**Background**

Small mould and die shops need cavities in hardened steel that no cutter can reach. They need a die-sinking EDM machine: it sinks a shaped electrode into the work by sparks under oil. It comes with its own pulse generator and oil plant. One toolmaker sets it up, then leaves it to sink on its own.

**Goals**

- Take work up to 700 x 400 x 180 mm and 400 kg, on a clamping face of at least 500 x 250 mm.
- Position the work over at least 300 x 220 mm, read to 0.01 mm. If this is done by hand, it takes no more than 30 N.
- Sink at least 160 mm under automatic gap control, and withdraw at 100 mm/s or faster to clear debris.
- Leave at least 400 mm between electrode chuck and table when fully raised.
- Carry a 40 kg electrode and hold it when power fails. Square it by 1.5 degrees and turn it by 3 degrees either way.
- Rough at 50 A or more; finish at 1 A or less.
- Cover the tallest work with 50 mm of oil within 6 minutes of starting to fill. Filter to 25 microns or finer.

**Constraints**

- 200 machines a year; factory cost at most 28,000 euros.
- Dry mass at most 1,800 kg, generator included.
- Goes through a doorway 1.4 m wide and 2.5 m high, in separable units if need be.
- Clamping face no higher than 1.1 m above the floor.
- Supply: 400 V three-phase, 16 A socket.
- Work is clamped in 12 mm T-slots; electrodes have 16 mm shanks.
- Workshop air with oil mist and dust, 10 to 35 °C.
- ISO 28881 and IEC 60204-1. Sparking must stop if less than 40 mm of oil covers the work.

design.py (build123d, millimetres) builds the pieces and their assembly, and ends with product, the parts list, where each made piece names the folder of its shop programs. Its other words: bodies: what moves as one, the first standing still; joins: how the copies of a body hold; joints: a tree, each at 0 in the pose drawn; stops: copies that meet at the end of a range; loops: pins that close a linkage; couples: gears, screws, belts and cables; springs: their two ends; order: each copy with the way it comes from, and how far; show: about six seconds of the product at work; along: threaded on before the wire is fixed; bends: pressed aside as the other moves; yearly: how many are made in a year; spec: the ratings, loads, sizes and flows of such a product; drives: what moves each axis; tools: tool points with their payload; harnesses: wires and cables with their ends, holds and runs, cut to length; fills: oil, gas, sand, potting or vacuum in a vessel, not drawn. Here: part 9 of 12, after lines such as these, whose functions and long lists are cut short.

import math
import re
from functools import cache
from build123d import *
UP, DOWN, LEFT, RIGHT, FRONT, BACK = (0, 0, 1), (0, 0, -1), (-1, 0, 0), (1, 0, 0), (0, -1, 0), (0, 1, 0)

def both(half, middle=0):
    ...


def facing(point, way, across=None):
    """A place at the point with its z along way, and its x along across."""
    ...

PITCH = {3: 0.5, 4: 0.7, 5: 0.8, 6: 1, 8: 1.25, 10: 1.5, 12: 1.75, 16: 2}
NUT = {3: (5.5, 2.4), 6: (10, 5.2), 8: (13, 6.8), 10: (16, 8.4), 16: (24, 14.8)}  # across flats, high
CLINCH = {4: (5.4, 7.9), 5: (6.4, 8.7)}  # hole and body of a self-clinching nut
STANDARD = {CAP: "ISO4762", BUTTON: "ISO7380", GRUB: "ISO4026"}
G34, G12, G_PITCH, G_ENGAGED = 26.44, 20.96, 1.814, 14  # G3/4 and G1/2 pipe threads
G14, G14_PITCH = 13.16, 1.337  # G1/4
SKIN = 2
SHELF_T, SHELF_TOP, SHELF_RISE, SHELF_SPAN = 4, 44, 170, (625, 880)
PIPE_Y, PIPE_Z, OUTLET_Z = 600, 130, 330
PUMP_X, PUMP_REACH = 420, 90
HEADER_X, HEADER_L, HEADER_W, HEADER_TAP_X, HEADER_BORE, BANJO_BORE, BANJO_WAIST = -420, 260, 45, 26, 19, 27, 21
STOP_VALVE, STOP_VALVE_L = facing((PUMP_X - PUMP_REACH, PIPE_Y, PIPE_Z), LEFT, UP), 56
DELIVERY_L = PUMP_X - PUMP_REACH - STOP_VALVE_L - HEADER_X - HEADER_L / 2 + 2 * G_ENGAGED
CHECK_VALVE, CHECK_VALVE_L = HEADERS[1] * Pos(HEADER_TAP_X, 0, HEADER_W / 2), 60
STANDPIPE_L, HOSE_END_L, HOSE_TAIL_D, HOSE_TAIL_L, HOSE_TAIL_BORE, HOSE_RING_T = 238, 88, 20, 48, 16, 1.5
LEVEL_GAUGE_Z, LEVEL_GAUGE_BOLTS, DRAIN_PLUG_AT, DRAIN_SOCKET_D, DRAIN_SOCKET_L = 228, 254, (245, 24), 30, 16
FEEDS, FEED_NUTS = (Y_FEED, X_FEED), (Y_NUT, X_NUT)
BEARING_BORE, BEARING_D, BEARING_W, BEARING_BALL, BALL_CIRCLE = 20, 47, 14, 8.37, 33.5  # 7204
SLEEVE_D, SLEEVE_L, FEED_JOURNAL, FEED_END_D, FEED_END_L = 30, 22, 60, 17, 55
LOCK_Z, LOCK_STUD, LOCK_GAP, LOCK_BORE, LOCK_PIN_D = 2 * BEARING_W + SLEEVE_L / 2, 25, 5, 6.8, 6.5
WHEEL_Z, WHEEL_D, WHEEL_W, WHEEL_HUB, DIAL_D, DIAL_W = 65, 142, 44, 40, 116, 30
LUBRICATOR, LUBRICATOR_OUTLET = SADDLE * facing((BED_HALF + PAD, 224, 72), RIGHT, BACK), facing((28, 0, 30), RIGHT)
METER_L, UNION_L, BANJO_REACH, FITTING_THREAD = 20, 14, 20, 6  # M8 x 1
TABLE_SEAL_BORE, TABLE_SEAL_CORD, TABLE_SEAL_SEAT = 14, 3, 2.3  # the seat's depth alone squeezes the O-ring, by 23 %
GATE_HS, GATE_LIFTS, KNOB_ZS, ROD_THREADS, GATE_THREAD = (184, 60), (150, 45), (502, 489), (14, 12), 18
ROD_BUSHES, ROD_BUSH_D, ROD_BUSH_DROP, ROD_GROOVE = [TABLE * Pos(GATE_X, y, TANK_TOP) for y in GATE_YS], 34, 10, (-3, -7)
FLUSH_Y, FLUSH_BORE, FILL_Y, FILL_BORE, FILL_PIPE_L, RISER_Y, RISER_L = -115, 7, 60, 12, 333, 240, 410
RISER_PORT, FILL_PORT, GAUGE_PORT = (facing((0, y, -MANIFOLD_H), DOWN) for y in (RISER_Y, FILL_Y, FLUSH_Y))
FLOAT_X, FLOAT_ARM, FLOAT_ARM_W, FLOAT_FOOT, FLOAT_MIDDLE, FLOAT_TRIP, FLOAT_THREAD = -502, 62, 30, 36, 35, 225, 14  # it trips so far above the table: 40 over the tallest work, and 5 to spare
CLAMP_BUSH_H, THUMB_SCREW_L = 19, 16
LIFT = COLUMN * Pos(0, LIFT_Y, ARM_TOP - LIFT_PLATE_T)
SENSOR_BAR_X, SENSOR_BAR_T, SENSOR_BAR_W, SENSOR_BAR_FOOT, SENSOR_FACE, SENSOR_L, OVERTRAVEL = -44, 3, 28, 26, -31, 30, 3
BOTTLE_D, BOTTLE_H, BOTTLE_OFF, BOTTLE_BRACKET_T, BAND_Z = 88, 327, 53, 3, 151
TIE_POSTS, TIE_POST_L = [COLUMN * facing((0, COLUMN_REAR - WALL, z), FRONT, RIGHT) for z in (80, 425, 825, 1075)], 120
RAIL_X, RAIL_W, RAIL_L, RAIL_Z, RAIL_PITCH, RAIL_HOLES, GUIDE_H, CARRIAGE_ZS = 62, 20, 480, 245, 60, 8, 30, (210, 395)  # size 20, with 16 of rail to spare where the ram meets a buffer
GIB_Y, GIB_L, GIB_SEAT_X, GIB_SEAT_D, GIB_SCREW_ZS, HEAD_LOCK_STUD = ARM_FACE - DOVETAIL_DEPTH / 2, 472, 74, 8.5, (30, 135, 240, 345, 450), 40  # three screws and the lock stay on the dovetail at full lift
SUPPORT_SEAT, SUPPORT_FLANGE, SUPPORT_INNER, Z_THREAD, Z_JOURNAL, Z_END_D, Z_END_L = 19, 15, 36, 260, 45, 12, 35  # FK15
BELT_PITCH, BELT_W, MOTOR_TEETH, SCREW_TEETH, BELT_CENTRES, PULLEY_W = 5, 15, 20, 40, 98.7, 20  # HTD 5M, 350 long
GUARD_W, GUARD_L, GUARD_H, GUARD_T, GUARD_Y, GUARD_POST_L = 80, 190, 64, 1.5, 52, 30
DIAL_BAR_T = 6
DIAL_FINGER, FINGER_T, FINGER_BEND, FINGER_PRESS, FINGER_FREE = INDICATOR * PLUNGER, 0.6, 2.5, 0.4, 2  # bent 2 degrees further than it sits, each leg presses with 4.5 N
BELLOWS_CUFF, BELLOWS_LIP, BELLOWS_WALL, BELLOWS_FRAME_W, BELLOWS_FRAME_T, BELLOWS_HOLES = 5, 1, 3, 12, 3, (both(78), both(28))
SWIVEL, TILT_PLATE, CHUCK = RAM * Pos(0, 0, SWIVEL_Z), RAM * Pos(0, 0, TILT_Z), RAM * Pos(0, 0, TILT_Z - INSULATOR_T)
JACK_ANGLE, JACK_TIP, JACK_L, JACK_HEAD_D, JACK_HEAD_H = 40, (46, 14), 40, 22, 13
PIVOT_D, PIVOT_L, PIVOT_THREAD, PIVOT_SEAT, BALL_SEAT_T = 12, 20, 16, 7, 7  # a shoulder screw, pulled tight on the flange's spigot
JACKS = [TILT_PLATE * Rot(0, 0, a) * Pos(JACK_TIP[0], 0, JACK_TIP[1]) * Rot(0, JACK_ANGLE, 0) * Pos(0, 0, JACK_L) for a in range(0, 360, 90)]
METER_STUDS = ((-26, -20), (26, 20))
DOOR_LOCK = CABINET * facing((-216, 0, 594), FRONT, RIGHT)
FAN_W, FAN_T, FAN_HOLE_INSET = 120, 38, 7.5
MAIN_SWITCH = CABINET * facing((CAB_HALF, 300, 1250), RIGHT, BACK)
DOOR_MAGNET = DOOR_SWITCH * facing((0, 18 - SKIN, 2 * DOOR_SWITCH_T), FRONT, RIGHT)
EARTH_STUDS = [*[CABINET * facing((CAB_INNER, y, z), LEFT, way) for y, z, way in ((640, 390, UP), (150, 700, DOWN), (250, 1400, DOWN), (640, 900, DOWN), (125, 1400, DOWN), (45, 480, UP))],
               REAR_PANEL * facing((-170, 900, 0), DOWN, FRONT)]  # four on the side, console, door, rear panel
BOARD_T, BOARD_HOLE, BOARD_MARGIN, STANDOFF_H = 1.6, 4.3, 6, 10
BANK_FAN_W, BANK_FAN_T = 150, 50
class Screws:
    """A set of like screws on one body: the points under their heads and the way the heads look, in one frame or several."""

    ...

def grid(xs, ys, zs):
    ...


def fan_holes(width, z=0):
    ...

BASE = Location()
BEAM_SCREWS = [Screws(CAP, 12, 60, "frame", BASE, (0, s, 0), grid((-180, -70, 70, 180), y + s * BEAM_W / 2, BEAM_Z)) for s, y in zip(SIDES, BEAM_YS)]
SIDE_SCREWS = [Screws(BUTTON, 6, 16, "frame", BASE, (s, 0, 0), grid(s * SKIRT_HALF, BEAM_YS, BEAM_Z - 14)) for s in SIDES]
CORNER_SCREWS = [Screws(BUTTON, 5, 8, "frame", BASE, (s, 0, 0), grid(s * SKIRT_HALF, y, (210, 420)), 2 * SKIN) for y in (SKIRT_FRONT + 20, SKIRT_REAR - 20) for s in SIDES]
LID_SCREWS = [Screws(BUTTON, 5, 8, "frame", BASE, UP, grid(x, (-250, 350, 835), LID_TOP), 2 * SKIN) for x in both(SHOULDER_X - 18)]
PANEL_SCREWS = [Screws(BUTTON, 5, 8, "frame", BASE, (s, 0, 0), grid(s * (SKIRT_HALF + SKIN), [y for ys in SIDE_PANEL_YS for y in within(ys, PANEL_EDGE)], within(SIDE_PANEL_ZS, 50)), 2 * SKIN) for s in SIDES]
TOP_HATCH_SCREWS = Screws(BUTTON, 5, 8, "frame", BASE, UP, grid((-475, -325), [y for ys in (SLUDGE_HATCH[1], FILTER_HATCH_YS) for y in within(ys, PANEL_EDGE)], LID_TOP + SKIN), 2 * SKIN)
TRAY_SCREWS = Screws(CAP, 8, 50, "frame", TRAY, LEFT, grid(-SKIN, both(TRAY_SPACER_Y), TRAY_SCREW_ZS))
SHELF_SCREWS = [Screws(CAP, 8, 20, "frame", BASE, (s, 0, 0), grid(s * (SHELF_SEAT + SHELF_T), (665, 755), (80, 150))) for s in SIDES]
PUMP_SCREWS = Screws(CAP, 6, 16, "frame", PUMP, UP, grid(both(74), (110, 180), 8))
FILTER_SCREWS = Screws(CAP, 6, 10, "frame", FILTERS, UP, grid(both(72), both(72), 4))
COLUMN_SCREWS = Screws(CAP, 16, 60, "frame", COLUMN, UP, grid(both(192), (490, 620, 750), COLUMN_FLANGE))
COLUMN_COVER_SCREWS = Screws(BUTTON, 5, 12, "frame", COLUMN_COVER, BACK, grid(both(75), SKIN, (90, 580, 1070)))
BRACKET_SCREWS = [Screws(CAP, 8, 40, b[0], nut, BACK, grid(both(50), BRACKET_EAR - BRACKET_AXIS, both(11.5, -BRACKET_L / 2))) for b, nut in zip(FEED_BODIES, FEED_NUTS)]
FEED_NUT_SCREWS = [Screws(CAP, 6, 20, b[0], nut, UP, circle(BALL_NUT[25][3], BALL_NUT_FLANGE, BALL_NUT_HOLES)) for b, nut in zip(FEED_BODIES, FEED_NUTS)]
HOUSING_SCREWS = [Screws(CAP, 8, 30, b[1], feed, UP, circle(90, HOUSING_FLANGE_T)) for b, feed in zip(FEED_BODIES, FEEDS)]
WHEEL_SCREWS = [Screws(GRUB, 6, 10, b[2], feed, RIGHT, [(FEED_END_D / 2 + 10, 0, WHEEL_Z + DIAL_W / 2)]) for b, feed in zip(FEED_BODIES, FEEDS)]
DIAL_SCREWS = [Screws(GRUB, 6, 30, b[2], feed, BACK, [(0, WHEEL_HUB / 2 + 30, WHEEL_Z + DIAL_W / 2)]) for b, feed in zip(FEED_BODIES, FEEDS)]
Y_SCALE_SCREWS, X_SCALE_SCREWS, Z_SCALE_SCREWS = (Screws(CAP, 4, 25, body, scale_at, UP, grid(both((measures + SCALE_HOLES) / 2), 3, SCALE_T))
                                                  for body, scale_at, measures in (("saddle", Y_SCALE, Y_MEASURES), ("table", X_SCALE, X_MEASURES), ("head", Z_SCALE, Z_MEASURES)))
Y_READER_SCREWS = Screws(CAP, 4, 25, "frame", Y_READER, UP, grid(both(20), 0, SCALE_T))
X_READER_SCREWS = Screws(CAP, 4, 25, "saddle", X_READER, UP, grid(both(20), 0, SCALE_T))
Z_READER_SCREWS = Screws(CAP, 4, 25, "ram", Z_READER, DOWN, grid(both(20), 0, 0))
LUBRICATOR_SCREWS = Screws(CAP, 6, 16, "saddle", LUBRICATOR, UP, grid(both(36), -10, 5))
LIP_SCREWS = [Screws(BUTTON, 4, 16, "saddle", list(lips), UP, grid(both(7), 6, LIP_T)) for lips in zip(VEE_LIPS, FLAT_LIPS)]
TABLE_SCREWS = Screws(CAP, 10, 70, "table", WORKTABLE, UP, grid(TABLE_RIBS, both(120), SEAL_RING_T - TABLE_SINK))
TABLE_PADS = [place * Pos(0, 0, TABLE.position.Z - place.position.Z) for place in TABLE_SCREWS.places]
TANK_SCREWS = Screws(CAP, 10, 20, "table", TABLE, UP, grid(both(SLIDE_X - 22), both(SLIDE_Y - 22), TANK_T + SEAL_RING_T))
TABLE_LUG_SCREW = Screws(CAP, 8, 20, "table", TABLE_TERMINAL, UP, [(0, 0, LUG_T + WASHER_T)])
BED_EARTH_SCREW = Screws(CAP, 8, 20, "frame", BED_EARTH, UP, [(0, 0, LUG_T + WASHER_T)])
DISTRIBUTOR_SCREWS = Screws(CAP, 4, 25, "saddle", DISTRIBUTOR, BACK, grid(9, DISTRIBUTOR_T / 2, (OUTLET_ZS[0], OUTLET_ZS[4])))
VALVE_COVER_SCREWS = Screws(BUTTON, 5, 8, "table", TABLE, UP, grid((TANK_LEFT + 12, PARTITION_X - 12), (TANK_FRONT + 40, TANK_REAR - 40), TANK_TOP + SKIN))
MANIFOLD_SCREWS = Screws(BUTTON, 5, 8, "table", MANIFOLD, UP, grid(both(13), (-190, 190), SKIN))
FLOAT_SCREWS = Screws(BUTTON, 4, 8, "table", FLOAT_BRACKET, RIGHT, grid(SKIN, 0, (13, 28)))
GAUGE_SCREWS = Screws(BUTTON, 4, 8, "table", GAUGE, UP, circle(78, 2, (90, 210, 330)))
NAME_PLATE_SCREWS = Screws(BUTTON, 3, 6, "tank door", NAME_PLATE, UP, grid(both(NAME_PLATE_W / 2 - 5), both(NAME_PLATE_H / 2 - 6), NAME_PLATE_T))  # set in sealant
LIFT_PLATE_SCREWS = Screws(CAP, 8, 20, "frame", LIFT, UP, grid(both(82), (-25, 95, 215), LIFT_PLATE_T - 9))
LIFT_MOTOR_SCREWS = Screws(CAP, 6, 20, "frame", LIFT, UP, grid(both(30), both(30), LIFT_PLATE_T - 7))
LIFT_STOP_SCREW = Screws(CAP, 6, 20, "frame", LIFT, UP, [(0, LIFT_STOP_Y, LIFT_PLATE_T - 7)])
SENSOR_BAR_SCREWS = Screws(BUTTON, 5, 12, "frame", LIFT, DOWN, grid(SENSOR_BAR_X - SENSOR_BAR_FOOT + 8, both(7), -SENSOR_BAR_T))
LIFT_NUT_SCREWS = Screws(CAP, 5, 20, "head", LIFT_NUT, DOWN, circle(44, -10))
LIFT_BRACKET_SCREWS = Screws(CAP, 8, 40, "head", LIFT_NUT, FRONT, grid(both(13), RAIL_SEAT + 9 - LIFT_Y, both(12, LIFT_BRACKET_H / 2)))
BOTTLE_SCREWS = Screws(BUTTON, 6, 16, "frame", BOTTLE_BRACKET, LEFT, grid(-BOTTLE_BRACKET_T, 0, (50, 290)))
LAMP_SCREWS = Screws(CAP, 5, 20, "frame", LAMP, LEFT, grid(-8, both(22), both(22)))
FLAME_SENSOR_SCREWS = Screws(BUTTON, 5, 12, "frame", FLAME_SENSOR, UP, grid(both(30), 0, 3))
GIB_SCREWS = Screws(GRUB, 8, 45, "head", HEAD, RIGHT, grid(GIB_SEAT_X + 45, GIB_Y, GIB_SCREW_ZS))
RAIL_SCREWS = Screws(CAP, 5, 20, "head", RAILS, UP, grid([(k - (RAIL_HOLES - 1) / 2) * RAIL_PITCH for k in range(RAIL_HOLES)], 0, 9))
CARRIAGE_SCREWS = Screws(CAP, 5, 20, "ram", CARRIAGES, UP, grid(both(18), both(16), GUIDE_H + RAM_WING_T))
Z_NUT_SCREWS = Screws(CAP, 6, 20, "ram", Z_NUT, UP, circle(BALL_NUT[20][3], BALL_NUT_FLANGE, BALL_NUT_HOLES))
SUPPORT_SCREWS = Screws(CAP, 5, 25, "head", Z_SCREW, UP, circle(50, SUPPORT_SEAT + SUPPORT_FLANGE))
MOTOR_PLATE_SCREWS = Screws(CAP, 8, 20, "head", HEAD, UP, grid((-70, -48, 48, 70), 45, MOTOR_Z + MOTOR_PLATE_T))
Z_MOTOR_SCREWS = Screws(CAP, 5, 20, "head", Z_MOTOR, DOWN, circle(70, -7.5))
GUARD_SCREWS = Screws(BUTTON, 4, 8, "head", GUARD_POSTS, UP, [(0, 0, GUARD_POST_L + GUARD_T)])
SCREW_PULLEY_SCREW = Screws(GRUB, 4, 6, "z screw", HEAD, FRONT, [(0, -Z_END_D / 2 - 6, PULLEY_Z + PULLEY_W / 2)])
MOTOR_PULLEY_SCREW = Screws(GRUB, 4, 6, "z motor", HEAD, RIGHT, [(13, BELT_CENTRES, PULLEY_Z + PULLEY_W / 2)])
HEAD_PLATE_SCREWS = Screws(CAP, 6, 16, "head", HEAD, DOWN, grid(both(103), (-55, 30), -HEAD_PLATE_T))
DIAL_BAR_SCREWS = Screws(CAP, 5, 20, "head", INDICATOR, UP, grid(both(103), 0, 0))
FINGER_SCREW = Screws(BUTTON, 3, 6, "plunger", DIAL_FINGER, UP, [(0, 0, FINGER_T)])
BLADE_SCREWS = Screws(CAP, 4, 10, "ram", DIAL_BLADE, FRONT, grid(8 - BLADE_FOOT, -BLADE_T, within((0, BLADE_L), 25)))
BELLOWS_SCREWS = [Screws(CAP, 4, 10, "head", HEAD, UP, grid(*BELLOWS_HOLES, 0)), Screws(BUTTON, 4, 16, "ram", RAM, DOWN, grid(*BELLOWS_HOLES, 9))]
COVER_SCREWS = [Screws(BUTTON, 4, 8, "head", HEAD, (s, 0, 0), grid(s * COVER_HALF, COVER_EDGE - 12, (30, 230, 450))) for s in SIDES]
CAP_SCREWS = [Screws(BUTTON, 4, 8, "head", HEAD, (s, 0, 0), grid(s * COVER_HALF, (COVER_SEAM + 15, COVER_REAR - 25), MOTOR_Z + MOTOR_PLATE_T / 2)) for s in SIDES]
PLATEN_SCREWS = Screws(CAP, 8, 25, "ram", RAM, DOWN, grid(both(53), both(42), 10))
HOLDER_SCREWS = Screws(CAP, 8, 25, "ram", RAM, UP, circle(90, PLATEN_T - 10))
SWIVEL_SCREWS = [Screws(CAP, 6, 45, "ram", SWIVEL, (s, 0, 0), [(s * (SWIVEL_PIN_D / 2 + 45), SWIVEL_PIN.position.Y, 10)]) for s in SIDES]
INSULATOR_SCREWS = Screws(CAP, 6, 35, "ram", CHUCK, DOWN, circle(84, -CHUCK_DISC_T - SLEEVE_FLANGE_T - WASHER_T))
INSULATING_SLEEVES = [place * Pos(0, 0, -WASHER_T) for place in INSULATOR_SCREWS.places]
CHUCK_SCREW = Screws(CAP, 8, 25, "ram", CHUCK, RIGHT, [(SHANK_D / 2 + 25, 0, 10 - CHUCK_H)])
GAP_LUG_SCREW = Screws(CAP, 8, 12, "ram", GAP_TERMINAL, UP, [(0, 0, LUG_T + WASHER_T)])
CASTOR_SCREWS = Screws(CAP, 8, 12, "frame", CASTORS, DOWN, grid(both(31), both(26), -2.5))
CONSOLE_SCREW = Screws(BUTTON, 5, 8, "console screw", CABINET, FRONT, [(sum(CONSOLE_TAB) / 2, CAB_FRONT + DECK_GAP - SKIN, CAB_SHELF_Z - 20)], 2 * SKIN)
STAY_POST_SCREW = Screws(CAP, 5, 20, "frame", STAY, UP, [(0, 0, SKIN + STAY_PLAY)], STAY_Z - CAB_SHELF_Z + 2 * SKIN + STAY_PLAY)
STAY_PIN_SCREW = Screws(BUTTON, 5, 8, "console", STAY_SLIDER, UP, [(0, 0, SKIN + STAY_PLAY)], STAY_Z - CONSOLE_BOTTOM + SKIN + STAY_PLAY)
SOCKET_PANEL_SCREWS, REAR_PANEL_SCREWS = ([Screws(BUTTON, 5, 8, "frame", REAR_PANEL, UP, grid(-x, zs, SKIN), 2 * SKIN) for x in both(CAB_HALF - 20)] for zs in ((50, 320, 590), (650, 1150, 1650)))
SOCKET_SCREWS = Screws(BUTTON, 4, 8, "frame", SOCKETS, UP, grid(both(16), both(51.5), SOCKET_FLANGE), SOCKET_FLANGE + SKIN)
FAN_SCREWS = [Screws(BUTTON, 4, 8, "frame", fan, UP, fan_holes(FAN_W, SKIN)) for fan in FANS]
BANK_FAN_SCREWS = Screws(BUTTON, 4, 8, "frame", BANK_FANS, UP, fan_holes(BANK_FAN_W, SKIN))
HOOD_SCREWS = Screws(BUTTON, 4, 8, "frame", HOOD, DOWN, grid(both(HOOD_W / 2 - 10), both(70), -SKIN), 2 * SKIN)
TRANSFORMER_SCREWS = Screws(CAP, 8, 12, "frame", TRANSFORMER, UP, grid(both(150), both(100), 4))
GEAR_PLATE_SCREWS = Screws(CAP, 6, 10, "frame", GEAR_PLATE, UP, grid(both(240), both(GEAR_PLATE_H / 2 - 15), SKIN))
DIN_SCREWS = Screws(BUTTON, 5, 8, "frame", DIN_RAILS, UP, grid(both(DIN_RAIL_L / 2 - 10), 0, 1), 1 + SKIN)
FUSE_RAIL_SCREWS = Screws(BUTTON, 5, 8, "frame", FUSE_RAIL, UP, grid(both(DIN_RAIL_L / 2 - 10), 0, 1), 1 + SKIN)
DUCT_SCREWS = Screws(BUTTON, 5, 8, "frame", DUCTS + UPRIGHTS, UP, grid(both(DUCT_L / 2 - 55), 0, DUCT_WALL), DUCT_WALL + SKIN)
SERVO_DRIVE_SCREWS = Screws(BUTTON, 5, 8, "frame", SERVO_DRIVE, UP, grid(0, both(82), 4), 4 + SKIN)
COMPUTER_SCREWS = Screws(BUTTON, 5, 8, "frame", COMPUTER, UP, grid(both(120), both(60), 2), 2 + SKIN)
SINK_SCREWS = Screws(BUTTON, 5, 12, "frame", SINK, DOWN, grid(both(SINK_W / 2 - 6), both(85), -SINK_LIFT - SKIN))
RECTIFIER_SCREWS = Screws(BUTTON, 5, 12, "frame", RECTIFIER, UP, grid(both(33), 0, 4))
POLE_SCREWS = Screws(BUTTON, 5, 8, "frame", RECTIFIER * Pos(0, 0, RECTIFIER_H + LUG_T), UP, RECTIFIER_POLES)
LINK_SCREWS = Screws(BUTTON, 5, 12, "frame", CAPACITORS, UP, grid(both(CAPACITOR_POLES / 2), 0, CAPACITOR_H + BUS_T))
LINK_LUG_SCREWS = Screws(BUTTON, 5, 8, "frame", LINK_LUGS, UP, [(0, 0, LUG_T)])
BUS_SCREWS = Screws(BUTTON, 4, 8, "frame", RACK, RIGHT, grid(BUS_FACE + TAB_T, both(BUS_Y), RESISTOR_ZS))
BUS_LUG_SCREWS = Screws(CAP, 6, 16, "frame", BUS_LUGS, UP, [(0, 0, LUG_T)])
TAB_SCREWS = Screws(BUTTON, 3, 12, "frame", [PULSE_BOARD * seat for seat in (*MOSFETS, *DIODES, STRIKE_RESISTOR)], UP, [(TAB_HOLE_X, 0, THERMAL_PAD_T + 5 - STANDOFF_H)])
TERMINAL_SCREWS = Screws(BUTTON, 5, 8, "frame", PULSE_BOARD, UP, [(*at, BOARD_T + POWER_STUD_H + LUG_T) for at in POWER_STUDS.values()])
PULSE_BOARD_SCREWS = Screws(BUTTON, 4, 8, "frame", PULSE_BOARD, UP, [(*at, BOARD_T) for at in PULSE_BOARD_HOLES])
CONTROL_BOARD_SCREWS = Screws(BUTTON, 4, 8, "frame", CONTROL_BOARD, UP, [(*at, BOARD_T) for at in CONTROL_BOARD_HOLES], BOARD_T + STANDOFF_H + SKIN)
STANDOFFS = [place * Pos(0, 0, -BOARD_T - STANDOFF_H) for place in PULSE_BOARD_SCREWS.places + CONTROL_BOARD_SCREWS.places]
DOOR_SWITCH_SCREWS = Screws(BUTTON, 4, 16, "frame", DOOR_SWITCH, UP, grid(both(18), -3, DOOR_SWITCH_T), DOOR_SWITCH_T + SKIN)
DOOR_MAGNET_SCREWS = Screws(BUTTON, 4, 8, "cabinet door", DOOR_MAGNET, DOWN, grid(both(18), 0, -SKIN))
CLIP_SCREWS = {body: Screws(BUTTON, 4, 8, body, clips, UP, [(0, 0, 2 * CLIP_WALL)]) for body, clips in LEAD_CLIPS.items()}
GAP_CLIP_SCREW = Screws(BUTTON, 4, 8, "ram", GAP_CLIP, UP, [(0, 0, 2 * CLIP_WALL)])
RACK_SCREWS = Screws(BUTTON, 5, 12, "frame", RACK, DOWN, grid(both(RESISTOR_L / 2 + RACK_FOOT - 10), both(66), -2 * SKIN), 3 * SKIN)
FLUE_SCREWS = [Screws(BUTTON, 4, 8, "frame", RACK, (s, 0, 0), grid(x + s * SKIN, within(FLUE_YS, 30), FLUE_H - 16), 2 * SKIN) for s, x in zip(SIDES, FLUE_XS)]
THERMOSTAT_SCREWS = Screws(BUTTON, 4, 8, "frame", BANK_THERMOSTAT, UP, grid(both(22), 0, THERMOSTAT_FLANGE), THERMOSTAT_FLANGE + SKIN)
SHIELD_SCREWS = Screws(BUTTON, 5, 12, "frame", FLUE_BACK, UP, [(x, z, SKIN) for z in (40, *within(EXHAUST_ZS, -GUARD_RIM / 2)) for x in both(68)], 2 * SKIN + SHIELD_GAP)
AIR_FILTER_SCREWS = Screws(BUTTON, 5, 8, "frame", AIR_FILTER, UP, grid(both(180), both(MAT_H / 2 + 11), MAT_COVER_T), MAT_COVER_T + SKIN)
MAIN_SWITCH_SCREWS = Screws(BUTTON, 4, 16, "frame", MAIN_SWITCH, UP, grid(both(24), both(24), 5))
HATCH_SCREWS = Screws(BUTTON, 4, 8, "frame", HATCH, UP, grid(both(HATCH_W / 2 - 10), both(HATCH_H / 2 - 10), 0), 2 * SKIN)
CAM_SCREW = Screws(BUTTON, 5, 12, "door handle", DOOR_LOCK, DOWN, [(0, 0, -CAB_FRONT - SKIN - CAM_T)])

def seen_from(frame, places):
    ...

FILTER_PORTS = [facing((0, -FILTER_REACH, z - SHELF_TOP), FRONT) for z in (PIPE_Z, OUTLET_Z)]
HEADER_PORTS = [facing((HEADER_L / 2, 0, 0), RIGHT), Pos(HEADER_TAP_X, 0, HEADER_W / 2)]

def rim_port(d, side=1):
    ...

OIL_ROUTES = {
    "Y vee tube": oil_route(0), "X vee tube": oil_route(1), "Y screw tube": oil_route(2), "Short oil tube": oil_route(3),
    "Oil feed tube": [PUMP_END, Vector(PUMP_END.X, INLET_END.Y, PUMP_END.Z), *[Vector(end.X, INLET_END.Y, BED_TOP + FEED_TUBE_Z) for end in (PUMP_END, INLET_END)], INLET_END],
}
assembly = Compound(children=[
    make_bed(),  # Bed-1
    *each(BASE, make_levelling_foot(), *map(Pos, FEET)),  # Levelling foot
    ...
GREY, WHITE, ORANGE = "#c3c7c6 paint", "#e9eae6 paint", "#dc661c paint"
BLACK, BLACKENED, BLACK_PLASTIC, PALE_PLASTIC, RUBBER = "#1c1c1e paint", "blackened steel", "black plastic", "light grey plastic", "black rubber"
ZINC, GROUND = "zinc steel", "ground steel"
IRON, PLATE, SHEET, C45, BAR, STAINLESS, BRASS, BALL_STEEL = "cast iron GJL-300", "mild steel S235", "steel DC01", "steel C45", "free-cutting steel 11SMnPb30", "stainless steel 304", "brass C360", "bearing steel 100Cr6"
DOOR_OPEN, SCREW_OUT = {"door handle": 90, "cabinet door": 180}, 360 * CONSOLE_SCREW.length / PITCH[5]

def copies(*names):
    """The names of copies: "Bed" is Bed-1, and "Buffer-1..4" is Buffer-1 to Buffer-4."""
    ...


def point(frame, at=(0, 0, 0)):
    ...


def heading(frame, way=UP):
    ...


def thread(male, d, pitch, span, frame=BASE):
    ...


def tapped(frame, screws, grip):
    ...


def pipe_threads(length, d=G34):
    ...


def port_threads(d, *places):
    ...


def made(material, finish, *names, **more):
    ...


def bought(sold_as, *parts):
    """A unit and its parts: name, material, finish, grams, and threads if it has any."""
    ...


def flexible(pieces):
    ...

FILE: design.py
def body(name, *names):
    return {name: [*copies(*names), *[copy for s in Screws.sets if s.body == name for copy in s.copies]]}


def joined(how, to, *names):
    return [[copy, *copies(to), how] for copy in copies(*names)]


def paired(how, firsts, seconds):
    return [[a, b, how] for a, b in zip(copies(firsts), copies(seconds))]


def joint(name, kind, on, frame, way=UP, span=None, moves=None, **more):
    return {"name": name, "type": kind, "on": on, "moves": moves or name, "at": point(frame), "axis": heading(frame, way), **({"range": list(span)} if span else {}), **more}


def stop(name, at, *between):
    return {"joint": name, "at": at, "between": copies(*between)}


def flow(inlet, outlet, bore, **valves):
    return {"of": "mineral oil", "bar": 1.5, "in": point(inlet), "out": point(outlet), "bore": bore, **valves}


def first(*names):
    return {"put": copies(*names)}


def put(way, travel, *names, frame=BASE, **more):
    return {"put": copies(*names), "from": heading(frame, way), "travel": travel, **more}


def bring(moves, *names, frame=BASE):
    return {"put": copies(*names), "path": [heading(frame, move) for move in moves]}


def fasten(*sets, reach=5, out=None):
    """Screws go in along their axes; out is the way by which they first come into a housing."""
    if out:
        return [bring([heading(s.places[0], (0, 0, s.length + reach)), out], *s.copies) for s in sets]
    return [put(UP, s.length + reach, *s.copies, frame=s.places[0]) for s in sets]


def earth_points(*numbers):
    return [put(UP, 20, copy, frame=EARTH_STUDS[n - 1]) for n in numbers for copy in (f"Earth stud-{n}", f"Toothed washer-{n}", f"Nut M6-{28 + n}")]


def with_nuts(name):
    """A sheet piece with its nuts pressed in."""
    return group(name, first(name), *[put(UP, 5, *s.nuts, frame=s.nut_places[0]) for s in CLINCHED[name]])


def group(name, *steps):
    return {"group": name, "steps": list(steps)}


def feed_steps(k, axis, slide):
    """Builds a hand feed: its screw on the lower member, the slide over it, then the bearings, the lock and the wheel."""
    feed, n, pair = FEEDS[k], k + 1, (2 * k + 1, 2 * k + 2)
    return [
        put(UP, 80, f"Nut bracket-{n}"), *fasten(BRACKET_SCREWS[k]),
        put(UP, 400, f"{axis} screw", f"{axis} ball nut", frame=feed), *fasten(FEED_NUT_SCREWS[k]),
        group(slide, first(slide), put(DOWN, 40, f"{axis} vee liner-1..2", f"{axis} flat liner"), put(DOWN, 40, *[f"{way} wiper-{i}" for way in ("Vee", "Flat") for i in pair])),
        bring([(0, 0, 140), (0, 200, 0)], f"@{slide}", frame=feed),
        *[put(UP, 130, f"Feed bearing outer ring-{i}", f"Feed bearing inner ring-{i}", frame=feed) for i in pair],
        put(UP, 100, f"Lock sleeve-{n}", frame=feed), put(UP, 80, f"Lock nut M20-{n}", frame=feed),
        put(UP, 130, f"Bearing shim-{n}", frame=feed), put(UP, 130, f"Bearing housing-{n}", frame=feed), *fasten(HOUSING_SCREWS[k]),
        put(UP, 20, f"Key 5x32-{n}"),
        put(RIGHT, (70, 200)[k], f"{axis} lock pin", frame=feed), put(RIGHT, 30, f"Feed lock lever-{n}", frame=feed),
        group(f"{axis} wheel", first(f"Handwheel-{n}", f"Folding handle-{n}"), put(DOWN, 40, f"Feed dial-{n}", frame=feed), *fasten(DIAL_SCREWS[k])),
        put(UP, 70, f"@{axis} wheel", frame=feed), put(RIGHT, 58, *WHEEL_SCREWS[k].copies, frame=feed),
    ]


PIECES = {
    **made(IRON, GREY, "Bed", "Saddle", "X slide"),
    **made(IRON, WHITE, "Column", "Head slide"),
    **made(IRON, GROUND, "Worktable", "Ram", "Gib"),

    **made(IRON, GREY, "Bearing housing", "Nut bracket"),
    **made(SHEET, GREY, "Skirt left", "Skirt right", "Skirt front", "Skirt rear", "Lid left", "Lid right", "Tray", "Tray end", "Reservoir", "Reservoir end", "Reservoir gauge end", "Baffle",
           "Gate guide", "Sump", "Gutter", "Gutter end", "Valve cover",
           "Cabinet left", "Cabinet right", "Cabinet shelf", "Cabinet roof", "Socket panel", "Rear panel", "Air filter cover", "Side pocket", "Hatch frame", "Side hatch"),
    **made(PLATE, GREY, "Lifting beam", "Tray spout", "Tray spacer", "Suction stub", "Drain socket", "Pump shelf", "Filter shelf",
           "Tank floor", "Tank wall", "Tank partition", "Door frame", "Gauge panel", "Tank rim", "Weir box", "Drain spout", "Hinge block", "Latch boss", "Cabinet floor", "Plate bearer"),
    **made(SHEET, WHITE, "Column cover", "Fan hood"),
    **made(PLATE, WHITE, "Lift plate"),
    **made(SHEET, ORANGE, "Tank door", "Head cover", "Head cover top", "Motor cover", "Cabinet door", "Console", "Console cheek left", "Console cheek right"),
    **made(PLATE, ORANGE, "Hinge leaf", "Door latch", "Latch pin"),
    **made(PLATE, BLACK, "Bottle bracket"),
    **made(PLATE, BLACKENED, "Head plate", "Motor plate", "Dial bar", "Lift bracket"),
    **made(PLATE, ZINC, "Door cam", "Sensor bar"),
    **made("stainless spring steel 301", "stainless steel", "Dial finger", flexible=True),
    **made("brass C260", "brass", "Dial blade"),
    **made(BRASS, "brass", "Stay post", "Stay bush"),
    **made(C45, GROUND, "Drive pin"),
    **made("copper ETP", "tin", "Bus bar", "Link bar"),
    **made("FR4", "green plastic", "Pulse board", "Control board"),  # solder mask
    **made("galvanised steel DX51D", ZINC, "Gear plate", "Rack side", "Flue", "Flue lid", "Heat shield", "Console stay", "Belt guard"),
    **made(BAR, ZINC, "Eye bush", "Lift stop"),
    **made("aluminium 6061-T6", "aluminium", "Feed dial"),
    **made(C45, BLACKENED, "Lock sleeve", "Platen", "Tilt plate"),
    **made(C45, BLACKENED, "Swivel plate", threads=[thread(False, 8, PITCH[8], (-24, -4), jack) for jack in seen_from(SWIVEL, JACKS)]),
    **made(STAINLESS, "stainless steel", "Holder flange", "Electrode chuck"),
    **made(STAINLESS, "stainless steel", "Tilt screw", threads=[thread(True, 8, PITCH[8], (-JACK_L, -2.5))]),
    **made(STAINLESS, "stainless steel", "Level gate rod", "Drain gate rod", threads=[thread(True, 8, PITCH[8], (-ROD_THREADS[0], 0))]),
    **made("aluminium 6061-T6", "aluminium", "Level gate", threads=[thread(False, 8, PITCH[8], (GATE_HS[0], GATE_HS[0] - GATE_THREAD))]),
    **made("aluminium 6061-T6", "aluminium", "Drain gate", threads=[thread(False, 8, PITCH[8], (GATE_HS[1], GATE_HS[1] - GATE_THREAD))]),
    **made("aluminium 6061-T6", "aluminium", "Filter header", threads=port_threads(G34, *HEADER_PORTS)),
    **made("aluminium 6061-T6", "aluminium", "Manifold", threads=port_threads(G34, RISER_PORT) + port_threads(G12, FILL_PORT)),
    **made(PLATE, ZINC, "Delivery pipe", threads=pipe_threads(DELIVERY_L)),
    **made(PLATE, ZINC, "Standpipe", threads=pipe_threads(STANDPIPE_L)),
    **made(PLATE, ZINC, "Riser", threads=pipe_threads(RISER_L)),
    **made(PLATE, ZINC, "Fill pipe", threads=pipe_threads(FILL_PIPE_L, G12)),
    **made(PLATE, GROUND, "Table pad"),
    **made(STAINLESS, "stainless steel", "Hinge pin"),
    **made(BRASS, "brass", "Oil distributor"),
    **made("copper", "copper", *OIL_ROUTES),
    **made("felt", "grey felt", "Vee wiper", "Flat wiper"),
    **made(BRASS, "brass", "Y lock pin", "X lock pin"),
    **made(BRASS, "brass", "Rod bush", threads=[thread(True, 24, 1.5, (0, -ROD_BUSH_DROP))]),
    **made("PTFE slideway liner", "#3f6f66 plastic", "Y vee liner", "Y flat liner", "X vee liner", "X flat liner"),
    **made(SHEET, ORANGE, "Door stiffener"),
    **made("aluminium 5052-H32", BLACK, "Name plate"),
    **made(SHEET, GREY, "Sump end", "Service panel", "Foot panel", "Filter hatch", "Sludge hatch", "Inlet duct end"),
    **made(PLATE, GREY, "Riser sleeve", "Gutter pipe", "Inlet duct"),
    **made(STAINLESS, "stainless steel", "Float bracket"),
    **made(BRASS, "brass", "Clamp bush", threads=[thread(True, 24, 1.5, (0, -ROD_BUSH_DROP))]),
    **made("phenolic laminate", "#5a3220 plastic", "Insulator", "Insulating sleeve"),
    "Workpiece": {"bought": "hardened die block 150 x 100 x 50", "material": "tool steel D2", "finish": GROUND, "prop": True},
    "Electrode": {"bought": "copper electrode 40 x 40 on a 16 shank", "material": "copper", "finish": "copper"},

    **{s.name: {"bought": f"{STANDARD[s.kind]} M{s.d}x{s.length}"} for s in Screws.sets},
    **{f"Nut M{d}": {"bought": f"ISO4032 M{d}"} for d in NUT},
    **{name: nut for d in CLINCH for name, nut in bought(f"self-clinching nut M{d} for 2 mm sheet", (f"Clinch nut M{d}", C45, ZINC, 0.8, thread(False, d, PITCH[d], (-1.4, 2)))).items()},
    **bought("hardened dowel pin 10 m6 x 40, steel, ISO 8734", ("Column dowel", BALL_STEEL, GROUND, 24.7)),
    **bought("hardened dowel pin 16 m6 x 36, ISO 8734", ("Swivel pin", BALL_STEEL, GROUND, 56)),
    **bought("slotted spring pin 5 x 14, ISO 8752", ("Latch stop pin", "spring steel", BLACKENED, 1.4)),
    **bought("slotted spring pin 4 x 24, ISO 8752", ("Gate stop pin", "spring steel", BLACKENED, 1.5)),
    **bought("copper sealing ring 10 x 16 x 1, DIN 7603 A", ("Sealing ring", "copper", "copper", 1.1)),
    **bought("straight grease nipple M6 x 1", ("Grease nipple", C45, ZINC, 3.1, thread(True, 6, PITCH[6], (0, -5.5)))),
    **bought("angled grease nipple M6 x 1", ("Angled nipple", C45, ZINC, 6, thread(True, 6, PITCH[6], (0, -5.5)))),
    **bought("wave spring washer 10.5 x 20, strip 0.5, free height 2", ("Wave washer", "spring steel", BLACKENED, 1)),
    **bought("shim rings DIN 988 37 x 47, 0.1 to 0.8", ("Bearing shim", "spring steel", "bright steel", 2.6)),
    **bought("rubber blanking plug NBR for a 16 hole", ("Blanking plug", "rubber NBR", RUBBER, 2)),
    **bought("oil metering unit M8 x 1 with check valve, for tube 4", ("Metering unit", BRASS, "brass", 12, thread(True, 8, 1, (0, -FITTING_THREAD)))),
    **bought("compression union M8 x 1 for tube 4", ("Tube union", BRASS, "brass", 8, thread(True, 8, 1, (0, -FITTING_THREAD)))),
    **bought("gauge union G1/4 for tube 4", ("Gauge union", BRASS, "brass", 22, thread(False, G14, G14_PITCH, (0, -10)))),
    **bought("banjo eye 6 for tube 4, with sealing rings", ("Banjo eye", BRASS, "brass", 10)),
    **bought("hollow screw M6, DIN 7643", ("Hollow screw", C45, ZINC, 6, thread(True, 6, PITCH[6], (2, -8)))),
    **bought("push-in Y branch G1/4 for two hoses 8", ("Flush branch", "PBT-GF30", BLACK_PLASTIC, 28, thread(True, G14, G14_PITCH, (0, -7)))),
    **bought("rubber grommet NBR 27 x 34 x 3", ("Hose grommet", "rubber NBR", RUBBER, 6)),
    **bought("slideway wiper, two-way NBR lip on a steel core, for a vee of 44", ("Vee lip wiper", "rubber NBR", RUBBER, 9)),
    **bought("slideway wiper, two-way NBR lip on a steel core, 44 long", ("Flat lip wiper", "rubber NBR", RUBBER, 12)),
    "Washer M6": {"bought": "ISO7089 M6"}, "Washer M8": {"bought": "ISO7089 M8"}, "Clamp stud": {"bought": "ROD M10x100"}, "Rod O-ring": {"bought": "ORING 13x3", "material": "rubber NBR"},
    "Table seal": {"bought": f"ORING {TABLE_SEAL_BORE}x{TABLE_SEAL_CORD}", "material": "rubber NBR"},
    **bought("levelling foot M16 x 75, pad 100, 15 kN", ("Levelling foot", PLATE, BLACKENED, 950, thread(True, 16, PITCH[16], (18, 85)))),
    **bought("eye bolt M16 x 50, 700 kg", ("Eye bolt", C45, ZINC, 310, thread(True, 16, PITCH[16], (0, -50)))),
    **bought("screw plug G1/2 with seal", ("Small plug", PLATE, ZINC, 42, thread(True, G12, G_PITCH, (0, -12)))),
    **bought("screw plug G3/4 with seal", ("Header plug", PLATE, ZINC, 70, thread(True, G34, G_PITCH, (0, -12)))),
    **bought("waisted banjo bolt G3/4 with two bonded seals", ("Banjo bolt", PLATE, ZINC, 195, thread(True, G34, G_PITCH, (4 - HEADER_W, -HEADER_W - G_ENGAGED)))),
    **bought("quarter-turn valve G3/4 male and female, with wing handle, for oil", ("Stop valve", BRASS, "brass", 250, thread(True, G34, G_PITCH, (0, -G_ENGAGED)), *port_threads(G34, Pos(0, 0, STOP_VALVE_L))),
             ("Stop valve handle", BRASS, "red paint", 70)),
    **bought("spring check valve 3/4 male and female, NBR seat, opens at 0.03 bar, for oil", ("Check valve", BRASS, "brass", 260, thread(True, G34, G_PITCH, (0, -G_ENGAGED)), *port_threads(G34, Pos(0, 0, CHECK_VALVE_L)))),
    **bought("copper sealing ring 18 x 24 x 1.5, DIN 7603 A", ("Hose sealing ring", "copper", "copper", 2.6)),
    **bought("copper sealing ring 21 x 26 x 1.5, DIN 7603 A", ("Valve sealing ring", "copper", "copper", 2.5)),
    **bought("flat seal NBR 12 x 18 x 2.5", ("Valve foot seal", "rubber NBR", RUBBER, 0.4)),
    **bought("oil level gauge with thermometer, 254 between M10 bolts", ("Level gauge", "PA6", "clear", 210, *[thread(True, 10, PITCH[10], (0, -16), Pos(0, y)) for y in both(LEVEL_GAUGE_BOLTS / 2)])),
    **bought("oil suction hose NBR, bore 32", ("Suction hose", "rubber NBR", RUBBER, 40)),
    **bought("worm-drive hose clip 32 to 50", ("Suction hose clip", STAINLESS, "stainless steel", 22)),
    **bought("corrugated oil hose NBR, bore 48, with cuff", ("Drain hose", "rubber NBR", RUBBER, 210)),
    **bought("worm-drive hose clip 40 to 60", ("Drain hose clip", STAINLESS, "stainless steel", 25)),
    **bought("centrifugal oil pump with motor, 400 V 0.37 kW, 50 l/min at 1.5 bar", ("Pump", "cast iron", "#2f4f78 paint", 11000, thread(False, G34, G_PITCH, (PUMP_REACH, PUMP_REACH - 17), facing((0, 0, PIPE_Z - SHELF_TOP), LEFT)))),
    **bought("filter canister G3/4 with 20 micron paper element 150 x 300, 3 bar", ("Filter canister", PLATE, GREY, 5500, *[thread(False, G34, G_PITCH, (0, -17), port) for port in FILTER_PORTS])),
    **bought("crimped hose end, G3/4 swivel nut", ("Hose nut", BRASS, "brass", 130, thread(False, G34, G_PITCH, (0, G_ENGAGED))), ("Hose ferrule", PLATE, ZINC, 90)),
    **bought("crimped hose end, bent 45 deg, G3/4 swivel nut", ("Hose bend", BRASS, "brass", 200, thread(False, G34, G_PITCH, (0, G_ENGAGED))), ("Hose bend ferrule", PLATE, ZINC, 90)),
    **bought("ball screw and nut 25 x 5, thread 400 long, 16.9 kN", ("Y screw", BALL_STEEL, GROUND, 1640, thread(True, BEARING_BORE, 1, (FEED_JOURNAL - 12, FEED_JOURNAL))), ("Y ball nut", BALL_STEEL, GROUND, 368)),
    **bought("ball screw and nut 25 x 5, thread 530 long, oil port in the flange face, 16.9 kN", ("X screw", BALL_STEEL, GROUND, 2095, thread(True, BEARING_BORE, 1, (FEED_JOURNAL - 12, FEED_JOURNAL))), ("X ball nut", BALL_STEEL, GROUND, 368)),
    **bought("ball screw and nut 20 x 5, thread 260 long, 15.2 kN", ("Z screw", BALL_STEEL, GROUND, 690, thread(True, 15, 1, (Z_JOURNAL - 11, Z_JOURNAL))), ("Z ball nut", BALL_STEEL, GROUND, 338, thread(False, 6, PITCH[6], (0, -7), rim_port(20)))),
    **bought("lead screw Tr20 x 4 with bronze flange nut with grease hole, thread 305 long", ("Lift screw", C45, "bright steel", 780, thread(True, 15, 1, (18, 30))), ("Lift nut", "phosphor bronze", "bronze", 310)),
    **bought("angular contact bearing 7204, 20 x 47 x 14, 40 deg", ("Feed bearing outer ring", BALL_STEEL, GROUND, 50), ("Feed bearing inner ring", BALL_STEEL, GROUND, 61)),
    **bought("thrust ball bearing 51102, 15 x 28 x 9", ("Thrust bearing housing washer", BALL_STEEL, GROUND, 8.9), ("Thrust bearing balls", BALL_STEEL, GROUND, 6), ("Thrust bearing shaft washer", BALL_STEEL, GROUND, 9.1)),
    **bought("fixed screw support FK15, flange 63, pilot 40", ("Screw support", C45, BLACKENED, 228), ("Screw support inner ring", BALL_STEEL, GROUND, 37)),
    **bought("precision lock nut M20 x 1", ("Lock nut M20", C45, BLACKENED, 36, thread(False, BEARING_BORE, 1, (0, 10)))),
    **bought("precision lock nut M15 x 1", ("Lock nut M15", C45, BLACKENED, 18, thread(False, 15, 1, (0, 8)))),
    **bought("parallel key DIN 6885 A 5 x 5 x 32", ("Key 5x32", C45, "bright steel", 6)),
    **bought("parallel key DIN 6885 A 4 x 4 x 16", ("Key 4x16", C45, "bright steel", 2)),
    **bought("solid handwheel 140, keyed bore 17, with fold-away handle and detent", ("Handwheel", "bakelite with a steel hub", BLACK_PLASTIC, 850, thread(False, 6, PITCH[6], (FEED_END_D / 2, WHEEL_HUB / 2), facing((0, 0, DIAL_W / 2), RIGHT))), ("Folding handle", "bakelite", BLACK_PLASTIC, 60)),
    **bought("adjustable clamping lever M8 x 25", ("Feed lock lever", "zinc", BLACK, 83, thread(True, 8, PITCH[8], (0, -LOCK_STUD)))),
    **bought("adjustable clamping lever M8 x 40", ("Head lock lever", "zinc", BLACK, 89, thread(True, 8, PITCH[8], (0, -HEAD_LOCK_STUD)))),
    **bought("slim linear scale, 270 measuring length, 5 micron, 5 V", ("Y scale", "aluminium", "aluminium", 165), ("Y reading head", "zinc", "dark grey paint", 81)),
    **bought("slim linear scale, 370 measuring length, 5 micron, 5 V", ("X scale", "aluminium", "aluminium", 205), ("X reading head", "zinc", "dark grey paint", 81)),
    **bought("slim linear scale, 220 measuring length, 1 micron, 5 V", ("Z scale", "aluminium", "aluminium", 143), ("Z reading head", "zinc", "dark grey paint", 81)),
    **bought("hand lubricating pump, 0.18 l, 4 ml a stroke", ("Lubricator", "aluminium", "aluminium", 450, thread(False, 8, 1, (0, -FITTING_THREAD - 2), LUBRICATOR_OUTLET))),
    **bought("shoulder screw 10 x 10, M8, ISO 7379, 12.9", ("Shoulder screw", C45, BLACKENED, 21, thread(True, 8, PITCH[8], (0, -13)))),
    **bought("hollow D seal profile 20 x 20, wall 2.5, NBR 60 Shore A, 1500 long", ("Door gasket", "rubber NBR", RUBBER, 290)),
    **bought("knurled thumb screw M5 x 16, DIN 653", ("Thumb screw", STAINLESS, "stainless steel", 12, thread(True, 5, PITCH[5], (0, -THUMB_SCREW_L)))),
    **bought("slotted round nut M24 x 1.5", ("Bush nut", C45, ZINC, 20, thread(False, 24, 1.5, (0, 6)))),
    **bought("float level switch for oil with 60 C thermostat, stem 60, M10, with oil-tight M8 socket, 24 V", ("Level switch", STAINLESS, "stainless steel", 60, thread(True, 10, PITCH[10], (0, -FLOAT_THREAD)))),
    **bought("infrared flame sensor 24 V with relay output", ("Flame sensor", "aluminium", BLACK, 70)),
    **bought("ball knob DIN 319 C32, M8, black", ("Ball knob", "bakelite", BLACK_PLASTIC, 22.5, thread(False, 8, PITCH[8], (0, 14.5)))),
    **bought("needle valve headwork G1/2 with knob", ("Flush valve", BRASS, "chrome", 60, thread(True, G12, G_PITCH, (0, -13)), thread(False, 8, 1, (-14, 4))), ("Flush knob", "PA6", "#b4202a plastic", 18, thread(True, 8, 1, (-16, 8)))),
    **bought("quarter-turn valve headwork G1/2 with lever", ("Fill valve", BRASS, "chrome", 60, thread(True, G12, G_PITCH, (0, -13))), ("Fill lever", PLATE, BLACK, 70)),
    **bought("flanged back-entry pressure gauge 63, 0 to 2.5 bar, G1/4", ("Gauge case", STAINLESS, "chrome", 150, thread(True, G14, G14_PITCH, (-44, -31))), ("Gauge dial", "aluminium", "#8d9296 paint", 7), ("Gauge pointer", "aluminium", BLACK, 0.15), ("Gauge glass", "glass", "clear", 14)),
    **bought("T-nut 12, M10, DIN 508", ("T-nut", C45, BLACKENED, 25, thread(False, 10, PITCH[10], (-7, 7)))),
    **bought("heel clamp M10 for work 50 high", ("Work clamp", C45, BLACKENED, 420)),
    **bought("jointed flushing nozzle on a magnet base", ("Magnetic base", "ceramic ferrite magnet", BLACK, 550), ("Flushing nozzle", "acetal (POM)", "#2858a8 plastic", 35)),
    **bought("worm gear motor with hollow shaft 15 and thermal cut-out in the winding, 230 V 90 W, 90 rpm, 6 N m", ("Lift motor", "aluminium", "dark grey paint", 4300, *tapped(LIFT, LIFT_MOTOR_SCREWS, 8)), ("Lift motor hub", C45, "bright steel", 180)),
    **bought("automatic dry-powder extinguisher 1 kg with 68 C bulb", ("Extinguisher", PLATE, "#d8322a paint", 2000), ("Sprinkler valve", BRASS, "chrome", 150)),
    **flexible(bought("band clip 88 with buckle and M6 stud", ("Bottle band", STAINLESS, "stainless steel", 35, thread(True, 6, PITCH[6], (-3, 10), facing((BOTTLE_OFF, 0, 6), RIGHT))))),
    **bought("machine lamp on a jointed arm, LED 24 V 6 W", ("Lamp arm", PLATE, "chrome", 600), ("Lamp head", "aluminium", BLACK, 300)),
    **bought("conduit elbow M25 x 1.5", ("Conduit elbow", "PA6", BLACK_PLASTIC, 45, thread(True, 25, 1.5, (0, -12)))),
    **bought("conduit gland M25 x 1.5", ("Conduit gland", "PA6", BLACK_PLASTIC, 15, thread(True, 25, 1.5, (0, -9)))),
    **bought("gland nut M25 x 1.5", ("Gland nut", "PA6", BLACK_PLASTIC, 2, thread(False, 25, 1.5, (0, 4)))),
    **bought("conduit gland M32 x 1.5", ("Trunk gland", "PA6", BLACK_PLASTIC, 24, thread(True, 32, 1.5, (0, -9)))),
    **bought("gland nut M32 x 1.5", ("Trunk gland nut", "PA6", BLACK_PLASTIC, 3, thread(False, 32, 1.5, (0, 4)))),
    **bought("cable gland M20 x 1.5, cable 7 to 13 mm", ("Mains gland", "PA6", BLACK_PLASTIC, 11, thread(True, 20, 1.5, (0, -9)))),
    **bought("gland nut M20 x 1.5", ("Mains gland nut", "PA6", BLACK_PLASTIC, 1.5, thread(False, 20, 1.5, (0, 4)))),
    **bought("gland nut M16 x 1.5", ("Elbow nut", "PA6", "white plastic", 1, thread(False, 16, 1.5, (0, 4)))),
    **bought("nylon P-clip 5 mm, 10 wide, M4", ("Lead clip", "PA6", BLACK_PLASTIC, 0.6)),
    **bought("nylon P-clip 7 mm, 10 wide, M4", ("Gap cable clip", "PA6", BLACK_PLASTIC, 0.7)),
    **bought("self-adhesive cable tie mount 20 x 20", ("Tie mount", "PA6", "white plastic", 1)),
    **{name: post for name, d, length, material, finish, grams in (("Standoff", 4, STANDOFF_H, BRASS, "brass", 3.4), ("Guard post", 4, GUARD_POST_L, BAR, ZINC, 9.8), ("Tie post", 6, TIE_POST_L, BAR, ZINC, 81))
       for post in bought(f"male-female hexagon standoff M{d} x {length}", (name, material, finish, grams, thread(True, d, PITCH[d], (0, -1.5 * d)), thread(False, d, PITCH[d], (length, length - 2 * d)))).values()},
    **bought("inductive sensor M8 x 30, flush, 1.5 mm, two-wire, normally closed, 24 V 200 mA, with lead", ("Lift limit sensor", STAINLESS, "stainless steel", 12, thread(True, 8, 1, (0, SENSOR_L)))),
    "Thin nut M8": {"bought": "ISO4035 M8x1"},
    **bought("angled servo motor plug with latch, 9 contacts, 250 V 5 A", ("Motor plug", "PBT-GF30 V0", BLACK_PLASTIC, 9)),
    **bought("elbow cable gland M16 x 1.5, cable 5 to 10 mm", ("Cable elbow", "PA6", "white plastic", 16, thread(True, 16, 1.5, (0, -12)))),

    **bought("elbow cable gland M16 x 1.5, cable 3 to 6 mm", ("Lead elbow", "PA6", "white plastic", 16, thread(True, 16, 1.5, (0, -12)))),
    **bought("profile rail and carriage 20, standard, 480 long, lubricated from the top, 17.8 kN", ("Ram rail", BALL_STEEL, GROUND, 1061),
             ("Ram carriage", BALL_STEEL, GROUND, 300, *[thread(False, 5, PITCH[5], (0, -6), Pos(hole)) for hole in grid(both(18), both(16), GUIDE_H)])),
    **bought("timing pulley HTD 5M, 40 teeth, keyed bore 12", ("Screw pulley", "aluminium", "aluminium", 150, thread(False, 4, PITCH[4], (6, 28), facing((0, 0, PULLEY_W / 2), FRONT)))),
    **bought("timing pulley HTD 5M, 20 teeth, keyed bore 14", ("Motor pulley", "aluminium", "aluminium", 30, thread(False, 4, PITCH[4], (7, 13), facing((0, 0, PULLEY_W / 2), RIGHT)))),
    **bought("timing belt HTD 350-5M-15", ("Belt", "rubber", RUBBER, 20)),
    **bought("AC servo motor 60 flange, 230 V 0.4 kW, 1.27 N m, 3000 rpm, with 24 V brake and absolute encoder", ("Servo motor", "aluminium", BLACK, 1357), ("Servo motor shaft", C45, "bright steel", 203)),
    **bought("rubber buffer 15 x 20 with M5 stud", ("Buffer", "rubber NBR", RUBBER, 7, thread(True, 5, PITCH[5], (0, -6)))),
    **bought("pleated NBR bellows 176 x 162, 45 to 250 long, with two clamp frames", ("Bellows", "rubber NBR", RUBBER, 170),
             ("Bellows frame", PLATE, ZINC, 165, *[thread(False, 4, PITCH[4], (0, BELLOWS_FRAME_T), Pos(hole)) for hole in grid(*BELLOWS_HOLES, 0)])),
    **bought("dial indicator 55, rack and pinion, 5 x 0.01 mm, low force 0.4 N, with M6 back stud", ("Indicator case", "aluminium", "chrome", 125, thread(True, 6, PITCH[6], (0, -DIAL_BAR_T))),
             ("Indicator plunger", STAINLESS, "stainless steel", 7, *tapped(DIAL_FINGER, FINGER_SCREW, FINGER_T)), ("Indicator dial", "aluminium", "#d9dde0 paint", 5), ("Indicator pointer", "aluminium", BLACK, 0.15), ("Indicator glass", "acrylic", "clear", 4)),
    **bought("spherical washer with its conical seat, DIN 6319 C 13 and D 14.2", ("Spherical washer", C45, BLACKENED, 18)),
    **bought("shoulder screw 12 x 20, M10, ISO 7379, 12.9", ("Pivot screw", C45, BLACKENED, 43, thread(True, 10, PITCH[10], (0, -PIVOT_THREAD)))),
    **bought("snap-in recessed pull 28 x 84", ("Hatch pull", "ABS", PALE_PLASTIC, 12)),
    **bought("weld-on lift-off hinge 12 x 80, 40 kg a pair", ("Door hinge pin half", PLATE, GREY, 60), ("Door hinge socket half", PLATE, ORANGE, 45)),
    **bought("snap-in swing handle with lock, quarter turn with detents", ("Door lock", "zinc", "chrome", 180), ("Door handle", "zinc", "chrome", 120, *tapped(DOOR_LOCK, CAM_SCREW, 0))),
    **bought("open-frame LCD monitor 15 inch, 24 V 20 W", ("Monitor", "glass", "#20262c plastic", 2600)),
    **bought("weld stud M6 x 12, ISO 13918 PT, steel 4.8, copper plated", ("Weld stud", PLATE, "copper", 2.3, thread(True, 6, PITCH[6], (2, 12)))),
    **bought("earthing stud for welding, M6 x 12 with a 13 mm flange, copper plated", ("Earth stud", PLATE, "copper", 3.5, thread(True, 6, PITCH[6], (1, 12)))),
    **bought("toothed lock washer 6.4 x 11 x 0.7, external teeth", ("Toothed washer", "spring steel", ZINC, 0.3)),
    **bought("moving-coil panel meter 68 x 58, 1 mA", ("Meter case", "ABS", BLACK_PLASTIC, 80, *[thread(True, 3, PITCH[3], (0, -12), Pos(stud)) for stud in METER_STUDS]), ("Meter window", "acrylic", "#d9dde0 plastic", 15)),
    **bought("self-adhesive membrane keypad, 40 keys", ("Keypad", "PET", "#34485a plastic", 70)),
    **bought("panel buzzer 22 mm, 24 V", ("Buzzer", "ABS", BLACK_PLASTIC, 20, thread(True, 22, 1.5, (0, -14)))),
    **bought("industrial push button 22 mm, momentary, flush", ("Start button", "zinc", "chrome", 30, thread(True, 22, 1.5, (0, -14))), ("Start button cap", "PC", "#1f9a62 plastic", 4)),
    **bought("emergency stop button 22 mm, 30 mm head, twist release", ("Emergency stop", "zinc", "chrome", 30, thread(True, 22, 1.5, (0, -14))), ("Emergency stop head", "PC", "#d0202a plastic", 14)),
    **bought("ring nut M22 x 1.5", ("Ring nut", "PA6", BLACK_PLASTIC, 2, thread(False, 22, 1.5, (0, 6)))),
    **bought("snap-on contact block for 22 mm buttons, 1 NO + 2 NC, 24 V", ("Contact block", "PA6", "dark grey plastic", 30)),
    **bought("swivel castor 100 high, top plate 78 x 68, 75 x 25 polyurethane, 75 kg", ("Castor fork", PLATE, ZINC, 300), ("Castor wheel", "PA6", "dark grey plastic", 110)),
    **bought("mains axial fan 120 x 120 x 38, 230 V 20 W, 160 m3/h", ("Fan frame", "aluminium", BLACK, 341, *[thread(False, 4, PITCH[4], (0, -10), Pos(hole)) for hole in fan_holes(FAN_W)]), ("Fan rotor", "PBT-GF30", BLACK_PLASTIC, 209)),
    **bought("mains axial fan 150 x 150 x 50, 230 V 38 W, 320 m3/h", ("Bank fan frame", "aluminium", BLACK, 600, *[thread(False, 4, PITCH[4], (0, -10), Pos(hole)) for hole in fan_holes(BANK_FAN_W)]), ("Bank fan rotor", "PBT-GF30", BLACK_PLASTIC, 280)),
    **bought("spacer sleeve 5.3 x 10 x 3", ("Sink spacer", BRASS, "brass", 1.4)),
    **bought("rotary cam switch 32 A, 3-pole, 400 V, rear mounted", ("Main switch", "PA6-GF30 V0", "dark grey plastic", 220, *tapped(MAIN_SWITCH, MAIN_SWITCH_SCREWS, 7))),
    **bought("padlockable switch handle 64 x 64, quarter turn with detents", ("Switch plate", "PC", "#e6c419 plastic", 25), ("Switch knob", "PC", "#d0202a plastic", 22)),
    **bought("three-phase transformer 5 kVA, 400 V to 70 V, with a 110 V winding", ("Transformer", PLATE, "dark grey paint", 55000)),
    **bought("DIN rail 35 x 7.5, 380 long", ("DIN rail", SHEET, ZINC, 130)),
    **bought("two-pole reversing contactor 100 A, ready linked, for rail, coil 24 V DC 7 W", ("Polarity contactor", "PA6-GF30 V0", PALE_PLASTIC, 650)),
    **bought("rail fuse holder 3-pole 14 x 51 with 40 A gG links", ("Fuse holder", "PA6-GF30 V0", PALE_PLASTIC, 330)),
    **bought("slotted wiring duct 40 x 60, 430 long", ("Wiring duct", "PVC", "grey plastic", 120)),
    **bought("slotted wiring duct 40 x 60, 480 long", ("Upright duct", "PVC", "grey plastic", 125)),
    **bought("wiring duct lid 40, 430 long", ("Duct lid", "PVC", "grey plastic", 47)),
    **bought("wiring duct lid 40, 480 long", ("Upright duct lid", "PVC", "grey plastic", 52)),
    **bought("rubber grommet NBR 27 x 34 x 2", ("Shelf grommet", "rubber NBR", RUBBER, 6)),
    **bought("heavy-duty panel socket size 16B with two levers, four modules, coded, 500 V", ("Trunk socket", "aluminium", "grey paint", 260)),
    **bought("heavy-duty plug size 16B in a side-entry hood with conduit fitting, four modules, coded, 500 V", ("Trunk plug", "aluminium", "grey paint", 340)),
    **bought("coded magnetic safety switch 24 V, with lead", ("Door switch", "PBT-GF30", "#c0281e plastic", 25)),
    **bought("coded actuator magnet, two M4 inserts", ("Door magnet", "PBT-GF30", "#c0281e plastic", 35, *tapped(DOOR_MAGNET, DOOR_MAGNET_SCREWS, SKIN))),
    **bought("motor run capacitor 5 uF 450 V, 30 x 57, tags, M8 stud", ("Lift capacitor", "PP", "white plastic", 45, thread(True, 8, PITCH[8], (0, -11)))),
    **bought("circuit breaker 3-pole D16 400 V", ("Main breaker", "PA6-GF30 V0", PALE_PLASTIC, 204)),
    **bought("circuit breaker 2-pole C6 400 V", ("Branch breaker", "PA6-GF30 V0", PALE_PLASTIC, 136)),
    **bought("motor circuit breaker 3-pole 1 to 1.6 A 400 V", ("Pump breaker", "PA6-GF30 V0", PALE_PLASTIC, 260)),
    **bought("rail power supply 24 V 5 A 120 W", ("Control supply", "PA6-GF30 V0", PALE_PLASTIC, 432)),
    **bought("contactor 3-pole 25 A, coil 24 V DC", ("Generator contactor", "PA6-GF30 V0", PALE_PLASTIC, 254)),
